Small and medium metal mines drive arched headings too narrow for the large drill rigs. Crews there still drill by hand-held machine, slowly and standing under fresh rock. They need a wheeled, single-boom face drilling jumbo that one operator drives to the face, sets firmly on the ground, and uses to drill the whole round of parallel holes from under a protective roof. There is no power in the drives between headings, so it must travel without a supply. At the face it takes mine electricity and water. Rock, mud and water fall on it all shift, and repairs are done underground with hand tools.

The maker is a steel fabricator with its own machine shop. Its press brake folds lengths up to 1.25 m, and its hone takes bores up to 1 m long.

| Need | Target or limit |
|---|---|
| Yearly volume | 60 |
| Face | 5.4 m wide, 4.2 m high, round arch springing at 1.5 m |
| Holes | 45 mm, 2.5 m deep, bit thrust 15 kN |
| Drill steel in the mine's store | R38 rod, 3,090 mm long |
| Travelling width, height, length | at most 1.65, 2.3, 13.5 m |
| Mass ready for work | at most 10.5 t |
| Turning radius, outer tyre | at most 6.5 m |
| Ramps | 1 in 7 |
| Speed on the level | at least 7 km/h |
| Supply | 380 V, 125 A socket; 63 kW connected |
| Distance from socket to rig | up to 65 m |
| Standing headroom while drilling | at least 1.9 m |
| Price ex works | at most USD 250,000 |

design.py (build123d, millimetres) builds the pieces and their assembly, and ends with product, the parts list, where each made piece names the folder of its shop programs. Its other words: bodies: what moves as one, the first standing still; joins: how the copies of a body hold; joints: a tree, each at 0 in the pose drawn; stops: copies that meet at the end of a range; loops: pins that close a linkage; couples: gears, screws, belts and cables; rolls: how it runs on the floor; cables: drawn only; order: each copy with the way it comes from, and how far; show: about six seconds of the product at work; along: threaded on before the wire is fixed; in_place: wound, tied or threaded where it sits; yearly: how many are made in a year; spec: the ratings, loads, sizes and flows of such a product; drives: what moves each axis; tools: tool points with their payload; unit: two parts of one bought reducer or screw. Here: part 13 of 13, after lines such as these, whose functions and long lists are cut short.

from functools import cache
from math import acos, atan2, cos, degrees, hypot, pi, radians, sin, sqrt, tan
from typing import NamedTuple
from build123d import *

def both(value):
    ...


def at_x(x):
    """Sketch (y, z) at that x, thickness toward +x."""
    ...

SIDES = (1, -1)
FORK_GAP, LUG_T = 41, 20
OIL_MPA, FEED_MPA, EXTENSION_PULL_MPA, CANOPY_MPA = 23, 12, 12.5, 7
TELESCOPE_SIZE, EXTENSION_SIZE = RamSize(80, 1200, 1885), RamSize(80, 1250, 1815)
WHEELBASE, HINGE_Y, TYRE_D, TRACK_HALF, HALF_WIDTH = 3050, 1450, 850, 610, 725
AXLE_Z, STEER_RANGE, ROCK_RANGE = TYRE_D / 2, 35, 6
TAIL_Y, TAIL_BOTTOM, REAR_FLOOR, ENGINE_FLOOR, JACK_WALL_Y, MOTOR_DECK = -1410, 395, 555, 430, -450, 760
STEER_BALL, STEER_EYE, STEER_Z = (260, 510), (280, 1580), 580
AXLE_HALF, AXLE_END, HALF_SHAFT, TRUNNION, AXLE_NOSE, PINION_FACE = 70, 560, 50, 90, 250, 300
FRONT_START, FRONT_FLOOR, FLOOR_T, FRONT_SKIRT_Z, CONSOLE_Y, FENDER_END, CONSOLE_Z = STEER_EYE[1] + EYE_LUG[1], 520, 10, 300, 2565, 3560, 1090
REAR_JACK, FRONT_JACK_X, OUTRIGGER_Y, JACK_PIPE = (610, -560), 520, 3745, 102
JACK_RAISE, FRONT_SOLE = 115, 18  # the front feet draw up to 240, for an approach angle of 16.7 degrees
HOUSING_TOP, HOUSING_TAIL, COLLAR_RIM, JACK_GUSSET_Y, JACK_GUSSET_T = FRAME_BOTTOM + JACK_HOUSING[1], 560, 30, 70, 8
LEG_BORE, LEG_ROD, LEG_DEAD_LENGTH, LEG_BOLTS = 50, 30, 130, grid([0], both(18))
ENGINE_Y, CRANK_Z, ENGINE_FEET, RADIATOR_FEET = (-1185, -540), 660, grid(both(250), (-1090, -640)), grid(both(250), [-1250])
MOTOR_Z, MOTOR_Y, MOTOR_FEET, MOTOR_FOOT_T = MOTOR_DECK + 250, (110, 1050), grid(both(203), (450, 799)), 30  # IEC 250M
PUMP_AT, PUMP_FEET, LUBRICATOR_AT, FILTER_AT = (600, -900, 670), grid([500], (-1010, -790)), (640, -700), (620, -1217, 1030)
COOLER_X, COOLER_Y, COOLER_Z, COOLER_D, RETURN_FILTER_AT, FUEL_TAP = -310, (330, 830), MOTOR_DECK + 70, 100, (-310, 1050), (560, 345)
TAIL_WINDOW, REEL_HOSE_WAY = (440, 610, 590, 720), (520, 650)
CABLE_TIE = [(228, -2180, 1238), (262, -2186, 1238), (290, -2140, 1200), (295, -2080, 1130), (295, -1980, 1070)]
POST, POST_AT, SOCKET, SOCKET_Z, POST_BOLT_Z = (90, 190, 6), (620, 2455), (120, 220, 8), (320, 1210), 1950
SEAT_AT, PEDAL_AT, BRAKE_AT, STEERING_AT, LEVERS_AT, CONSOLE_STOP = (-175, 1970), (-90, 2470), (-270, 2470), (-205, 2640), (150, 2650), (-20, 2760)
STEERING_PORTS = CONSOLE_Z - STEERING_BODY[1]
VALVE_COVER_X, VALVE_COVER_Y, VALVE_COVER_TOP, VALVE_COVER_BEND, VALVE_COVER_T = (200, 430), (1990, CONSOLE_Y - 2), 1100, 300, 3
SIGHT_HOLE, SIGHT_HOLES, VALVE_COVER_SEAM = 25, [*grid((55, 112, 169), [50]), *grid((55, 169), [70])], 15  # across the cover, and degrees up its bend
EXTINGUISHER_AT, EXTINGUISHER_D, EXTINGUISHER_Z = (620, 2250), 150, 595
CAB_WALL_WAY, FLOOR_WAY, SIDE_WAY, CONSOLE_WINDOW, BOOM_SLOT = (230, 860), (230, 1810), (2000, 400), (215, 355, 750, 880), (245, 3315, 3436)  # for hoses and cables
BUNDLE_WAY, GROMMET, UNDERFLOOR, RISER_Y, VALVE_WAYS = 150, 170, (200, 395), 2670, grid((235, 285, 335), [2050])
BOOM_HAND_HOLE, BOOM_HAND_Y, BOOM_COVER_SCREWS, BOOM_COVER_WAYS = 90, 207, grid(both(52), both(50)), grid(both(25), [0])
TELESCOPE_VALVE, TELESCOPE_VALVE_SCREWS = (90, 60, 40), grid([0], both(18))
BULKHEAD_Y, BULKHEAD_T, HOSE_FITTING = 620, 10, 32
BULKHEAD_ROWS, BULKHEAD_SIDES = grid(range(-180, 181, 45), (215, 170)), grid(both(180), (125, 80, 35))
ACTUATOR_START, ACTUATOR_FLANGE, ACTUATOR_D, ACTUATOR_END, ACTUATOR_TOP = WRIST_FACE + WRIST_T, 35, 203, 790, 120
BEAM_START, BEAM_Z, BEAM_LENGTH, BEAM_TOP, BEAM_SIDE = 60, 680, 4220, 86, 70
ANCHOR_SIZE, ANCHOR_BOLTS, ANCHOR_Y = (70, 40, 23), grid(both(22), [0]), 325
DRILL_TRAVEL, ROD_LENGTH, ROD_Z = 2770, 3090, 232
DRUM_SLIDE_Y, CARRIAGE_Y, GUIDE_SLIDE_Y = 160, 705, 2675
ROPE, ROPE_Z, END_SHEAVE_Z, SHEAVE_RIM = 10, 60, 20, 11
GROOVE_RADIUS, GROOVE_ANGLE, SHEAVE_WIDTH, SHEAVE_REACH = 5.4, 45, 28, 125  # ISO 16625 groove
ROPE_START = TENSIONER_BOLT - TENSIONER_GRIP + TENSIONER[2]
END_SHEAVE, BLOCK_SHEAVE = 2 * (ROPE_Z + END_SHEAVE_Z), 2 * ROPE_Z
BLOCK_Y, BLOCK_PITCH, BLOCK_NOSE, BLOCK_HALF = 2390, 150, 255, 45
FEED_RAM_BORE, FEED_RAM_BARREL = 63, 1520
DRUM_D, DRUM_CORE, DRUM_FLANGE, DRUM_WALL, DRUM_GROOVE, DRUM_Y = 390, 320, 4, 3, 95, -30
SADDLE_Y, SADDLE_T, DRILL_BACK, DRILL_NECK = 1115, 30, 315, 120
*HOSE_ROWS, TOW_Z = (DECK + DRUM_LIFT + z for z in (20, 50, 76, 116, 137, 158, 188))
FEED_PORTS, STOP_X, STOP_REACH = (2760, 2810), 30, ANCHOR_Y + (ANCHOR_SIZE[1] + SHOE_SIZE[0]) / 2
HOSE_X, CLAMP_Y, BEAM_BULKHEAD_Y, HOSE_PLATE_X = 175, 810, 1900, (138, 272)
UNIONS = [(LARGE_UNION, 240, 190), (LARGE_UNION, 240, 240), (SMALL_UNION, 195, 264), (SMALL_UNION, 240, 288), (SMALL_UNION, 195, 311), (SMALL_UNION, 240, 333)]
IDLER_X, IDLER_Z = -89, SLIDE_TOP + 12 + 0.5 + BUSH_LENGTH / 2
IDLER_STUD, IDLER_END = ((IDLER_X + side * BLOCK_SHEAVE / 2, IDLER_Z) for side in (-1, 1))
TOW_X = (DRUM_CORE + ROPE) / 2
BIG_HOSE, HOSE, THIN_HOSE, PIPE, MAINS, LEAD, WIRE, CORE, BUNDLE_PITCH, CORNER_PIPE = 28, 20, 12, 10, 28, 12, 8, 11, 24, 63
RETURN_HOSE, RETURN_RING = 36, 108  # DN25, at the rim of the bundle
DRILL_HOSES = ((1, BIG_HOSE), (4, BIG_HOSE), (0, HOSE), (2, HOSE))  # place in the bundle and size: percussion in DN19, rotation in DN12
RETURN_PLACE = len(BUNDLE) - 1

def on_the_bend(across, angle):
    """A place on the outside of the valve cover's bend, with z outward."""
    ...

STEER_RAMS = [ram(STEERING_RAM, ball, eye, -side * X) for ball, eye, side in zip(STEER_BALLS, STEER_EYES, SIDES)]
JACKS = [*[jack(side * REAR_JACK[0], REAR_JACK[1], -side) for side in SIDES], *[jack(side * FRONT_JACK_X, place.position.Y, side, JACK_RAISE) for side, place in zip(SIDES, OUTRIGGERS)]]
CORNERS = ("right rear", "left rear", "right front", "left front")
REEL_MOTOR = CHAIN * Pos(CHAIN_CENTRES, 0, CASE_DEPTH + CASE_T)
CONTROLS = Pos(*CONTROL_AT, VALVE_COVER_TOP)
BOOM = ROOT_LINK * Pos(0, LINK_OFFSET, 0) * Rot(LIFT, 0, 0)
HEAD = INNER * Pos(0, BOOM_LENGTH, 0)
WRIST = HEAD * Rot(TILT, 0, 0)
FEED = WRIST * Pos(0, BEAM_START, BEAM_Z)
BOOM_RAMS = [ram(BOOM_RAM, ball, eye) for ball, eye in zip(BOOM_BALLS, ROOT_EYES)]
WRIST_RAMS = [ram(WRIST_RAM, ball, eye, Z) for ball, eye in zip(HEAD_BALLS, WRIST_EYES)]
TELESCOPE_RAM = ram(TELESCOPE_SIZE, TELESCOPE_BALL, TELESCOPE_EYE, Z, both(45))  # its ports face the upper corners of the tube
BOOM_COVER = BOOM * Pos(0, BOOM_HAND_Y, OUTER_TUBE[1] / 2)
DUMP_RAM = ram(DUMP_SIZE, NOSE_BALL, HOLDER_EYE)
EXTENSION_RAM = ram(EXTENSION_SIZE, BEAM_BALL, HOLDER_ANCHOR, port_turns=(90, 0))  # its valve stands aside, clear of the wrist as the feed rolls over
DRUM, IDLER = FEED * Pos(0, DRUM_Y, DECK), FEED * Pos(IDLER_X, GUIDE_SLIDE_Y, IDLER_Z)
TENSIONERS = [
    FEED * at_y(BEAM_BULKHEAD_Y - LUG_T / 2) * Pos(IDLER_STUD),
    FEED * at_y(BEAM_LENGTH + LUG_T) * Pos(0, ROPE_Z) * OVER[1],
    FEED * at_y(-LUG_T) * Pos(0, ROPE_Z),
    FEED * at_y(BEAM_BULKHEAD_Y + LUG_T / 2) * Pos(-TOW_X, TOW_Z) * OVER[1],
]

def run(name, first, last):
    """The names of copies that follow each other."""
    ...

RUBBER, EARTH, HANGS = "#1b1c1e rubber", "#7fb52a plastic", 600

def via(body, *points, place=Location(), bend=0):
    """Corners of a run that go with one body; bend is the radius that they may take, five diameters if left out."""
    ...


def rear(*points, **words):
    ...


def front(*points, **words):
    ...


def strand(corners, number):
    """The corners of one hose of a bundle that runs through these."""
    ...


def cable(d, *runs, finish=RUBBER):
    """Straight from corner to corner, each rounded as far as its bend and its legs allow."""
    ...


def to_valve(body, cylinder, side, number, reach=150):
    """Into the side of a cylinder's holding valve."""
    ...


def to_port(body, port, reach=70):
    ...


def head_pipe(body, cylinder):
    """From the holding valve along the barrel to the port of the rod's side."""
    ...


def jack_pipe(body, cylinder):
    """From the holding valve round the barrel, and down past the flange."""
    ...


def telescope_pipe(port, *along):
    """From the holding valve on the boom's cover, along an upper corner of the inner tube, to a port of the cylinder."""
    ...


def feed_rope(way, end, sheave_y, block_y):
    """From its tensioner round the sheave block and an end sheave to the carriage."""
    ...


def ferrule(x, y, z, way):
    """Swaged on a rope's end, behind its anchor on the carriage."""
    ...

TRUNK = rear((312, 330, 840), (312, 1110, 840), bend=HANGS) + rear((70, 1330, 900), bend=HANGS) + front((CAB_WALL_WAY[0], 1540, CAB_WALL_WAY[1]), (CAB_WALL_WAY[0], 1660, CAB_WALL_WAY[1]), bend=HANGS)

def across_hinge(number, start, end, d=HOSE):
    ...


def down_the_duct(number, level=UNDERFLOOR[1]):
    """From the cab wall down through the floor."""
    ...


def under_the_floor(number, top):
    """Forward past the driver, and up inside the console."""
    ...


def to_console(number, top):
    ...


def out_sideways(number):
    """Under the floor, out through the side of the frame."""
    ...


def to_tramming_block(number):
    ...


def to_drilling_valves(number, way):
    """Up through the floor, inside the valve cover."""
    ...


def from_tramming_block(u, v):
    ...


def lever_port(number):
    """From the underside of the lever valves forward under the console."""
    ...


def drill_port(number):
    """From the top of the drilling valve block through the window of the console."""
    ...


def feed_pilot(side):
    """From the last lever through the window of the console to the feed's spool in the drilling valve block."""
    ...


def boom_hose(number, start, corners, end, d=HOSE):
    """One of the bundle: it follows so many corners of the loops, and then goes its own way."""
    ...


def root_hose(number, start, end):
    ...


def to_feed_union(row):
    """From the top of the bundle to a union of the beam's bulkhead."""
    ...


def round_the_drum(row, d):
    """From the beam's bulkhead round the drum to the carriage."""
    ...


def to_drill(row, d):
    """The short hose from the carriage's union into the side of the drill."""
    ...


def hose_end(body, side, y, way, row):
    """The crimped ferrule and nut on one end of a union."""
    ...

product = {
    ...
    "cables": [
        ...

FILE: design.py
        cable(THIN_HOSE, rear((FILTER_AT[0], FILTER_AT[1] + 50, FILTER_AT[2] - 20), (FILTER_AT[0], -1080, FILTER_AT[2] - 20), (330, -950, 900), (230, -950, 900))),
        cable(32, rear((60, -900, 1150), (60, -900, 1290), (60, -1080, 1290), (60, ENGINE_Y[0] - 15, 1215))),
        cable(32, rear((-170, -1000, 670), (-285, -1000, 670), (-285, ENGINE_Y[0] - 15, 670))),
        # Across the hinge: pressure, return, steering, and what the tramming valves feed at the rear
        across_hinge(0, rear((90, -70, MOTOR_Z), (260, -70, MOTOR_Z), (312, 60, 840)), to_drilling_valves(0, 1), BIG_HOSE),
        across_hinge(RETURN_PLACE, rear((COOLER_X, COOLER_Y[0] + 60, COOLER_Z + 65), (COOLER_X, COOLER_Y[0] + 60, 1000), (-280, 200, 1000), (-230, 40, 840), (333, 40, 840)), to_drilling_valves(RETURN_PLACE, 2), RETURN_HOSE),
        across_hinge(4, rear((55, -260, MOTOR_Z), (240, -260, MOTOR_Z), (290, -60, 840)), to_console(4, 760) + front((LEVERS_AT[0] + 20, LEVERS_AT[1], 920), (LEVERS_AT[0] + 20, LEVERS_AT[1], CONSOLE_Z))),
        *[
            across_hinge(number, to_port(f"{name} steering barrel", cylinder.cap_port, 110) + rear((side * 100, 500, 640), (side * 100, 140, 670), (270 + side * 15, 130, 670), (270 + side * 15, 130, 810)), to_console(number, z) + front((STEERING_AT[0] + side * 12, STEERING_AT[1], z), (STEERING_AT[0] + side * 12, STEERING_AT[1], STEERING_PORTS)), THIN_HOSE)
            for number, name, cylinder, side, z in zip((9, 10), ("right", "left"), STEER_RAMS, SIDES, (905, 890))
        ],
        *[
            cable(THIN_HOSE, to_port(f"{name} steering barrel", own.head_port, 60)[::-1] + via(f"{name} steering barrel", (0, 80, 400), (0, 80, 260), place=own.barrel), rear((0, STEER_BALL[1] + 130, STEER_Z - 30 - side * 8)), to_port(f"{other} steering barrel", far.cap_port, 60))
            for name, other, own, far, side in zip(("right", "left"), ("left", "right"), STEER_RAMS, STEER_RAMS[::-1], SIDES)
        ],
        across_hinge(5, rear((70, -370, CRANK_Z), (190, -370, CRANK_Z), (230, -340, 830), (290, -60, 820)), to_console(5, 870) + front((STEERING_AT[0], STEERING_AT[1] + 14, 870), (STEERING_AT[0], STEERING_AT[1] + 14, STEERING_PORTS))),
        across_hinge(6, rear((70, -460, CRANK_Z), (210, -460, CRANK_Z), (250, -360, 820), (300, -60, 815)), down_the_duct(6) + front((110, PEDAL_AT[1] - 150, 478), (PEDAL_AT[0], PEDAL_AT[1] - 90, 478), (*PEDAL_AT, 478), (*PEDAL_AT, FRONT_FLOOR)), THIN_HOSE),
        # The steering unit passes its oil on to the tramming valves, those to the levers, and the levers to the return
        cable(HOSE, front((STEERING_AT[0], STEERING_AT[1] - 14, STEERING_PORTS), (STEERING_AT[0], STEERING_AT[1] - 14, 860)), under_the_floor(11, 860)[::-1], out_sideways(11)),
        cable(HOSE, front((LEVERS_AT[0] - 20, LEVERS_AT[1], CONSOLE_Z), (LEVERS_AT[0] - 20, LEVERS_AT[1], 950)), under_the_floor(12, 800)[::-1], out_sideways(12)),
        cable(HOSE, front((LEVERS_AT[0] + 95, LEVERS_AT[1], CONSOLE_Z), (LEVERS_AT[0] + 95, LEVERS_AT[1], 806), (260, 2415, 806), (260, 2415, FRONT_FLOOR + 215))),
        across_hinge(13, to_valve("rear frame", JACKS[0], -1, 0, 135)[::-1] + rear((470, -420, 850), (355, -420, 850), (350, -200, 830)), to_tramming_block(13), THIN_HOSE),
        across_hinge(12, to_valve("rear frame", JACKS[1], 1, 0, 135)[::-1] + rear((-470, -420, 850), (-330, -420, 830), (-250, -330, 800), (340, -200, 800)), to_tramming_block(12), THIN_HOSE),
        across_hinge(18, rear((0, 42, 95), (0, 105, 95), place=REEL_MOTOR) + rear((REEL_HOSE_WAY[0], -1446, REEL_HOSE_WAY[1]), (REEL_HOSE_WAY[0], -1300, REEL_HOSE_WAY[1]), (330, -1100, 800)), to_tramming_block(18), THIN_HOSE),
        across_hinge(17, via("rear axle", (290, 0, AXLE_Z + AXLE_HALF), (290, 0, 640)) + rear((250, 110, 700), (255, 110, 795)), to_tramming_block(17), THIN_HOSE),
        # Pilot lines from the control panel and the feed lever to the drilling valves; the panel's leads to the tramming valves and the front harness; the brake pedal's line
        *[cable(WIRE, front((x, 0, 0), (x, 0, -200), place=CONTROLS), front((315, y, 880), (315, y, FRONT_FLOOR + 295))) for x, y in ((-12, 2200), (0, 2290), (12, 2380))],
        *[feed_pilot(side) for side in SIDES],
        cable(LEAD, front((0, -14, 0), (0, -14, -90), place=CONTROLS), front((*VALVE_WAYS[0], 800), (*VALVE_WAYS[0], SIDE_WAY[1])), out_sideways(8)),
        cable(WIRE, front((0, 14, 0), (0, 14, -120), place=CONTROLS), front((245, 2500, 865), (245, 2640, 865), (CONSOLE_STOP[0], 2720, 950), (*CONSOLE_STOP, CONSOLE_Z - 10))),
        cable(THIN_HOSE, front((*BRAKE_AT, FRONT_FLOOR), (*BRAKE_AT, 480), (BRAKE_AT[0], 2300, 480), (120, 2100, 490)), out_sideways(10)),
        # From the tramming valves forward: brakes, jack beams, jacks and canopy
        cable(THIN_HOSE, from_tramming_block(0, 20), front((52, 2350, 330), (52, 2700, 330), (240, 2850, 425), (240, WHEELBASE - AXLE_HALF, 425))),
        *[
            cable(THIN_HOSE, from_tramming_block(side * 14, -20), front((side * 52, 2350, 300), (side * 52, 2700, 300), (side * 310, 2800, 700), (side * 310, 3440, 1045), (side * 310, 3590, 1045), (side * 640, 3590, 1045), (side * 620, 3600, 720), (side * 640, 3760, 720)), to_valve(f"{name} jack beam", cylinder, side, 0))
            for name, cylinder, side in zip(("right", "left"), JACKS[2:], SIDES)
        ],
        *[
            cable(THIN_HOSE, from_tramming_block(side * 28, 0), front((-side * 52, 2350, 315), (-side * 52, 2700, 315), (-side * 330, 2800, 700), (-side * 330, 3440, 1045), (-side * 330, 3540, 1045), (-side * 420, 3600, 1045), (-side * 420, y + side * 25, 960), (-side * 420, y - side * 25, 480), (-side * (HOUSING_TAIL + 70), y - side * 25, 480), (-side * (HOUSING_TAIL + 70), y, 355), (-side * (HOUSING_TAIL - 15), y, 355), (-side * (HOUSING_TAIL - 40), y + side * 14, 355)))
            for side, y in zip(SIDES, (OUTRIGGER_Y - 120, OUTRIGGER_Y + 120))
        ],
        *[cable(THIN_HOSE, from_tramming_block(side * 14, 34), front((side * 200, 2200, 262), (side * POST_AT[0], POST_AT[1] - 65, 262), (side * POST_AT[0], POST_AT[1] - 65, 360), (side * POST_AT[0], POST_AT[1] - LEG_BORE / 2 - 6, 385))) for side in SIDES],
        # Air to the lubricator; the root cylinders and the telescope
        cable(THIN_HOSE, rear((465, 620, 1080), (370, 620, 1080), (370, 200, 900), (365, -560, 900), (520, -700, 900), (*LUBRICATOR_AT, 880), (*LUBRICATOR_AT, REAR_FLOOR + 175))),
        *[
            root_hose(3 * k + line, lever_port(2 * k + line), via("boom", (side * 320, 820 - 30 * line, -120), place=BOOM, bend=HANGS) + to_valve(f"{name} boom barrel", cylinder, side, line))
            for k, (name, cylinder, side) in enumerate(zip(("right", "left"), BOOM_RAMS, SIDES))
            for line in (0, 1)
        ],
        *[root_hose(3 * k + 2, lever_port(4 + k), via("boom", (side * 320, 700, 60), (side * 320, 420, 147), place=BOOM) + via("boom", *[(side * BOOM_COVER_WAYS[0][0], *at) for at in ((200, 37), (TELESCOPE_VALVE[1] / 2, 26))], place=BOOM_COVER)) for k, side in enumerate(SIDES)],
        telescope_pipe(TELESCOPE_RAM.cap_port, via("boom", (0, -45, 24), place=TELESCOPE_RAM.cap_port)),
        telescope_pipe(TELESCOPE_RAM.head_port, via("boom", (0, CORNER_PIPE, 50 - TELESCOPE_SIZE.head_at), (0, CORNER_PIPE, -120), (0, CORNER_PIPE + 14, -40), place=TELESCOPE_RAM.head)),
        # The bundle: wrist cylinders, roll-over, dump, extension and feed
        *[
            boom_hose(number, lever_port(6 + 2 * k + line), 3, via("boom", (side * 60, 2050, -480 - 25 * line), place=BOOM, bend=HANGS) + via("inner boom", (side * 290, -800 + 45 * line, -150), place=HEAD, bend=HANGS) + to_valve(f"{name} wrist barrel", cylinder, side, line))
            for k, (name, cylinder, side) in enumerate(zip(("right", "left"), WRIST_RAMS, SIDES))
            for line, number in enumerate((14 + 2 * k, 15 + 2 * k))
        ],
        *[boom_hose(12 + k, lever_port(10 + k), 7, via("wrist", (side * 110, 220, -640), (side * 120, ACTUATOR_START + 18, -260), (side * 75, ACTUATOR_START + 18, -94), place=WRIST, bend=HANGS)) for k, side in enumerate(SIDES)],
        *[boom_hose(10 + line, lever_port(12 + line), 12, via("holder", (-200, 2000 + 45 * line, -420), place=WRIST, bend=HANGS) + to_valve("dump barrel", DUMP_RAM, 1, line)) for line in (0, 1)],
        *[boom_hose(8 + line, lever_port(14 + line), 13, via("holder", (-270, 2300, 330 + 25 * line), (-200, 1100, 330 + 25 * line), place=WRIST, bend=HANGS) + via("beam", (-170, 430 - 25 * line, 325 - 25 * line), (-190, 330 - 25 * line, 530), (-230, 560 + 45 * line, 560), place=WRIST, bend=HANGS) + to_valve("beam", EXTENSION_RAM, 1, line)) for line in (0, 1)],
        *[boom_hose(6 + line, drill_port(len(DRILL_HOSES) + line), 14, via("beam", (-290, y - 300, -200), (-250, y, 0), (-FEED_RAM_BORE / 2 - 6, y, 0), place=FEED, bend=HANGS)) for line, y in enumerate(FEED_PORTS)],
        # and the drill: percussion and rotation both ways, flushing water and oil mist
        *[boom_hose(number, drill_port(k), 14, to_feed_union(k), d) for k, (number, d) in enumerate(DRILL_HOSES)],
        boom_hose(3, rear((COOLER_X + 25, COOLER_Y[1], COOLER_Z), (COOLER_X + 25, 930, COOLER_Z), (-200, 1100, 800), (60, 1130, 800)) + strand(TRUNK, 2)[2:] + to_console(2, 780) + front((50, 3110, 790)), 14, to_feed_union(4)),
        boom_hose(5, rear((LUBRICATOR_AT[0] - 27, LUBRICATOR_AT[1], 620), (420, -700, 620), (300, -450, 850)) + strand(TRUNK, 3) + to_console(3, 760) + front((25, 3110, 790)), 14, to_feed_union(5)),
        *[hose(row, d) for row, d in enumerate([*(d for _, d in DRILL_HOSES), HOSE, HOSE]) for hose in (round_the_drum, to_drill)],
        *[hose_end(body, side, y, way, row) for body, side, y in zip(("carriage", "beam"), SIDES, (CLAMP_Y, BEAM_BULKHEAD_Y)) for way in SIDES for row in range(len(UNIONS))],
        # Steel fittings at the boom's bulkhead and the reel's motor, the extinguisher's hose, the strap on the trailing cable and the seal across the valve cover
        *[cable(HOSE_FITTING - 2, via("boom", (x, BULKHEAD_Y - 70, z), (x, BULKHEAD_Y + 30, z), place=BOOM), finish="zinc steel") for x, z in BULKHEAD_ROWS + BULKHEAD_SIDES],
        cable(HOSE, rear((0, 42, 95), (0, 75, 95), place=REEL_MOTOR), finish="zinc steel"),
        cable(16, front((15, 0, 410), (75, -45, 410), (60, -70, 290), (88, 10, 115), place=Pos(*EXTINGUISHER_AT, EXTINGUISHER_Z))),
        cable(WIRE, rear(*CABLE_TIE)),
        cable(WIRE, front(*[on_the_bend(x, VALVE_COVER_SEAM).position for x in VALVE_COVER_X], place=at_x(0))),
        # Lines to the rod sides of the cylinders, and the ropes of the feed
        *[head_pipe(f"{name} {kind} barrel", cylinder) for kind, pair in (("boom", BOOM_RAMS), ("wrist", WRIST_RAMS)) for name, cylinder in zip(("right", "left"), pair)],
        cable(THIN_HOSE, via("dump barrel", (0, 100, 22), (0, 160, 22), place=DUMP_RAM.cap_port), via("dump barrel", (40, 2150, -100), (40, 2380, -100), place=WRIST, bend=HANGS), to_port("dump barrel", DUMP_RAM.head_port)),
        cable(PIPE, via("beam", (0, 100, 22), (0, 200, 12), place=EXTENSION_RAM.cap_port), via("beam", (0, 66, EXTENSION_SIZE.head_at - 400), (52, 52, EXTENSION_SIZE.head_at - 270), place=EXTENSION_RAM.cap), via("beam", (0, -170, 25), (0, -80, 45), (0, 0, 45), (0, 0, 0), place=EXTENSION_RAM.head_port), finish="zinc steel"),
        *[jack_pipe(body, cylinder) for body, cylinder in zip(("rear frame", "rear frame", "right jack beam", "left jack beam"), JACKS)],
        feed_rope(1, BEAM_LENGTH, BEAM_LENGTH + LUG_T + SHEAVE_REACH, BLOCK_Y + BLOCK_PITCH),
        feed_rope(-1, 0, -LUG_T - SHEAVE_REACH, BLOCK_Y),
        *[ferrule(0, CARRIAGE_Y + way * (ANCHOR_Y - ANCHOR_SIZE[1] / 2), END_SHEAVE_Z + END_SHEAVE / 2, -way) for way in SIDES],
        ferrule(IDLER_END[0], SADDLE_Y, IDLER_Z, -1),
        ferrule(TOW_X, CLAMP_Y + LUG_T / 2, TOW_Z, 1),
        cable(ROPE, via("beam", (0, 0, -ROPE_START), place=TENSIONERS[0]), via("drum slide", *[(x, BLOCK_SHEAVE / 2, 0) for x in both(-BLOCK_SHEAVE / 2)], place=IDLER, bend=BLOCK_SHEAVE / 2), via("carriage", (IDLER_END[0], SADDLE_Y, IDLER_Z), place=FEED), finish="steel"),
        # This rope tows the drum and the middle guide forward, so that the hoses carry no pull
        cable(ROPE, via("beam", (0, 0, -ROPE_START), place=TENSIONERS[3]), via("drum slide", *[(x, DRUM_Y - TOW_X, TOW_Z) for x in both(-TOW_X)], place=FEED, bend=TOW_X), via("carriage", (TOW_X, CLAMP_Y + LUG_T / 2, TOW_Z), place=FEED), finish="steel"),
    ],
    "show": [
        {"move": {"right rear wheel": 40, "reel": -60, "steering": 12}, "seconds": 1},
        {"move": {"steering": 0, "canopy": 400, "right jack beam": 400, "left jack beam": 400}, "seconds": 0.7},
        {"move": {**{f"{corner} jack": 125 + JACK_RAISE * ("front" in corner) for corner in CORNERS}, "swing": -25, "wrist swing": 15, "lift": -15, "tilt": 11.5, "telescope": -400}, "seconds": 1.2},
        {"move": {"roll-over": 90, "dump": -12, "extension": 500}, "seconds": 1},
        {"move": {"dump": 0, "extension": 0}, "seconds": 0.6},
        {"move": {"feed": DRILL_TRAVEL, "drill": 1440}, "seconds": 2, "steady": True},
    ],
    "spec": {
        "grams": 9_100_000,
        "volts": 380,
        "watts": 63000,
        "loads": [  # the oil in each cylinder, at the setting of its relief valve
            *[{"in": barrel, "bar": 10 * OIL_MPA} for kind, count in (("Jack", 4), ("Steering", 2), ("Boom", 2), ("Wrist", 2), ("Telescope", 1), ("Dump", 1)) for barrel in run(f"{kind} barrel", 1, count)],
            {"in": "Extension barrel-1", "bar": 10 * EXTENSION_PULL_MPA},
        ],
    },
}
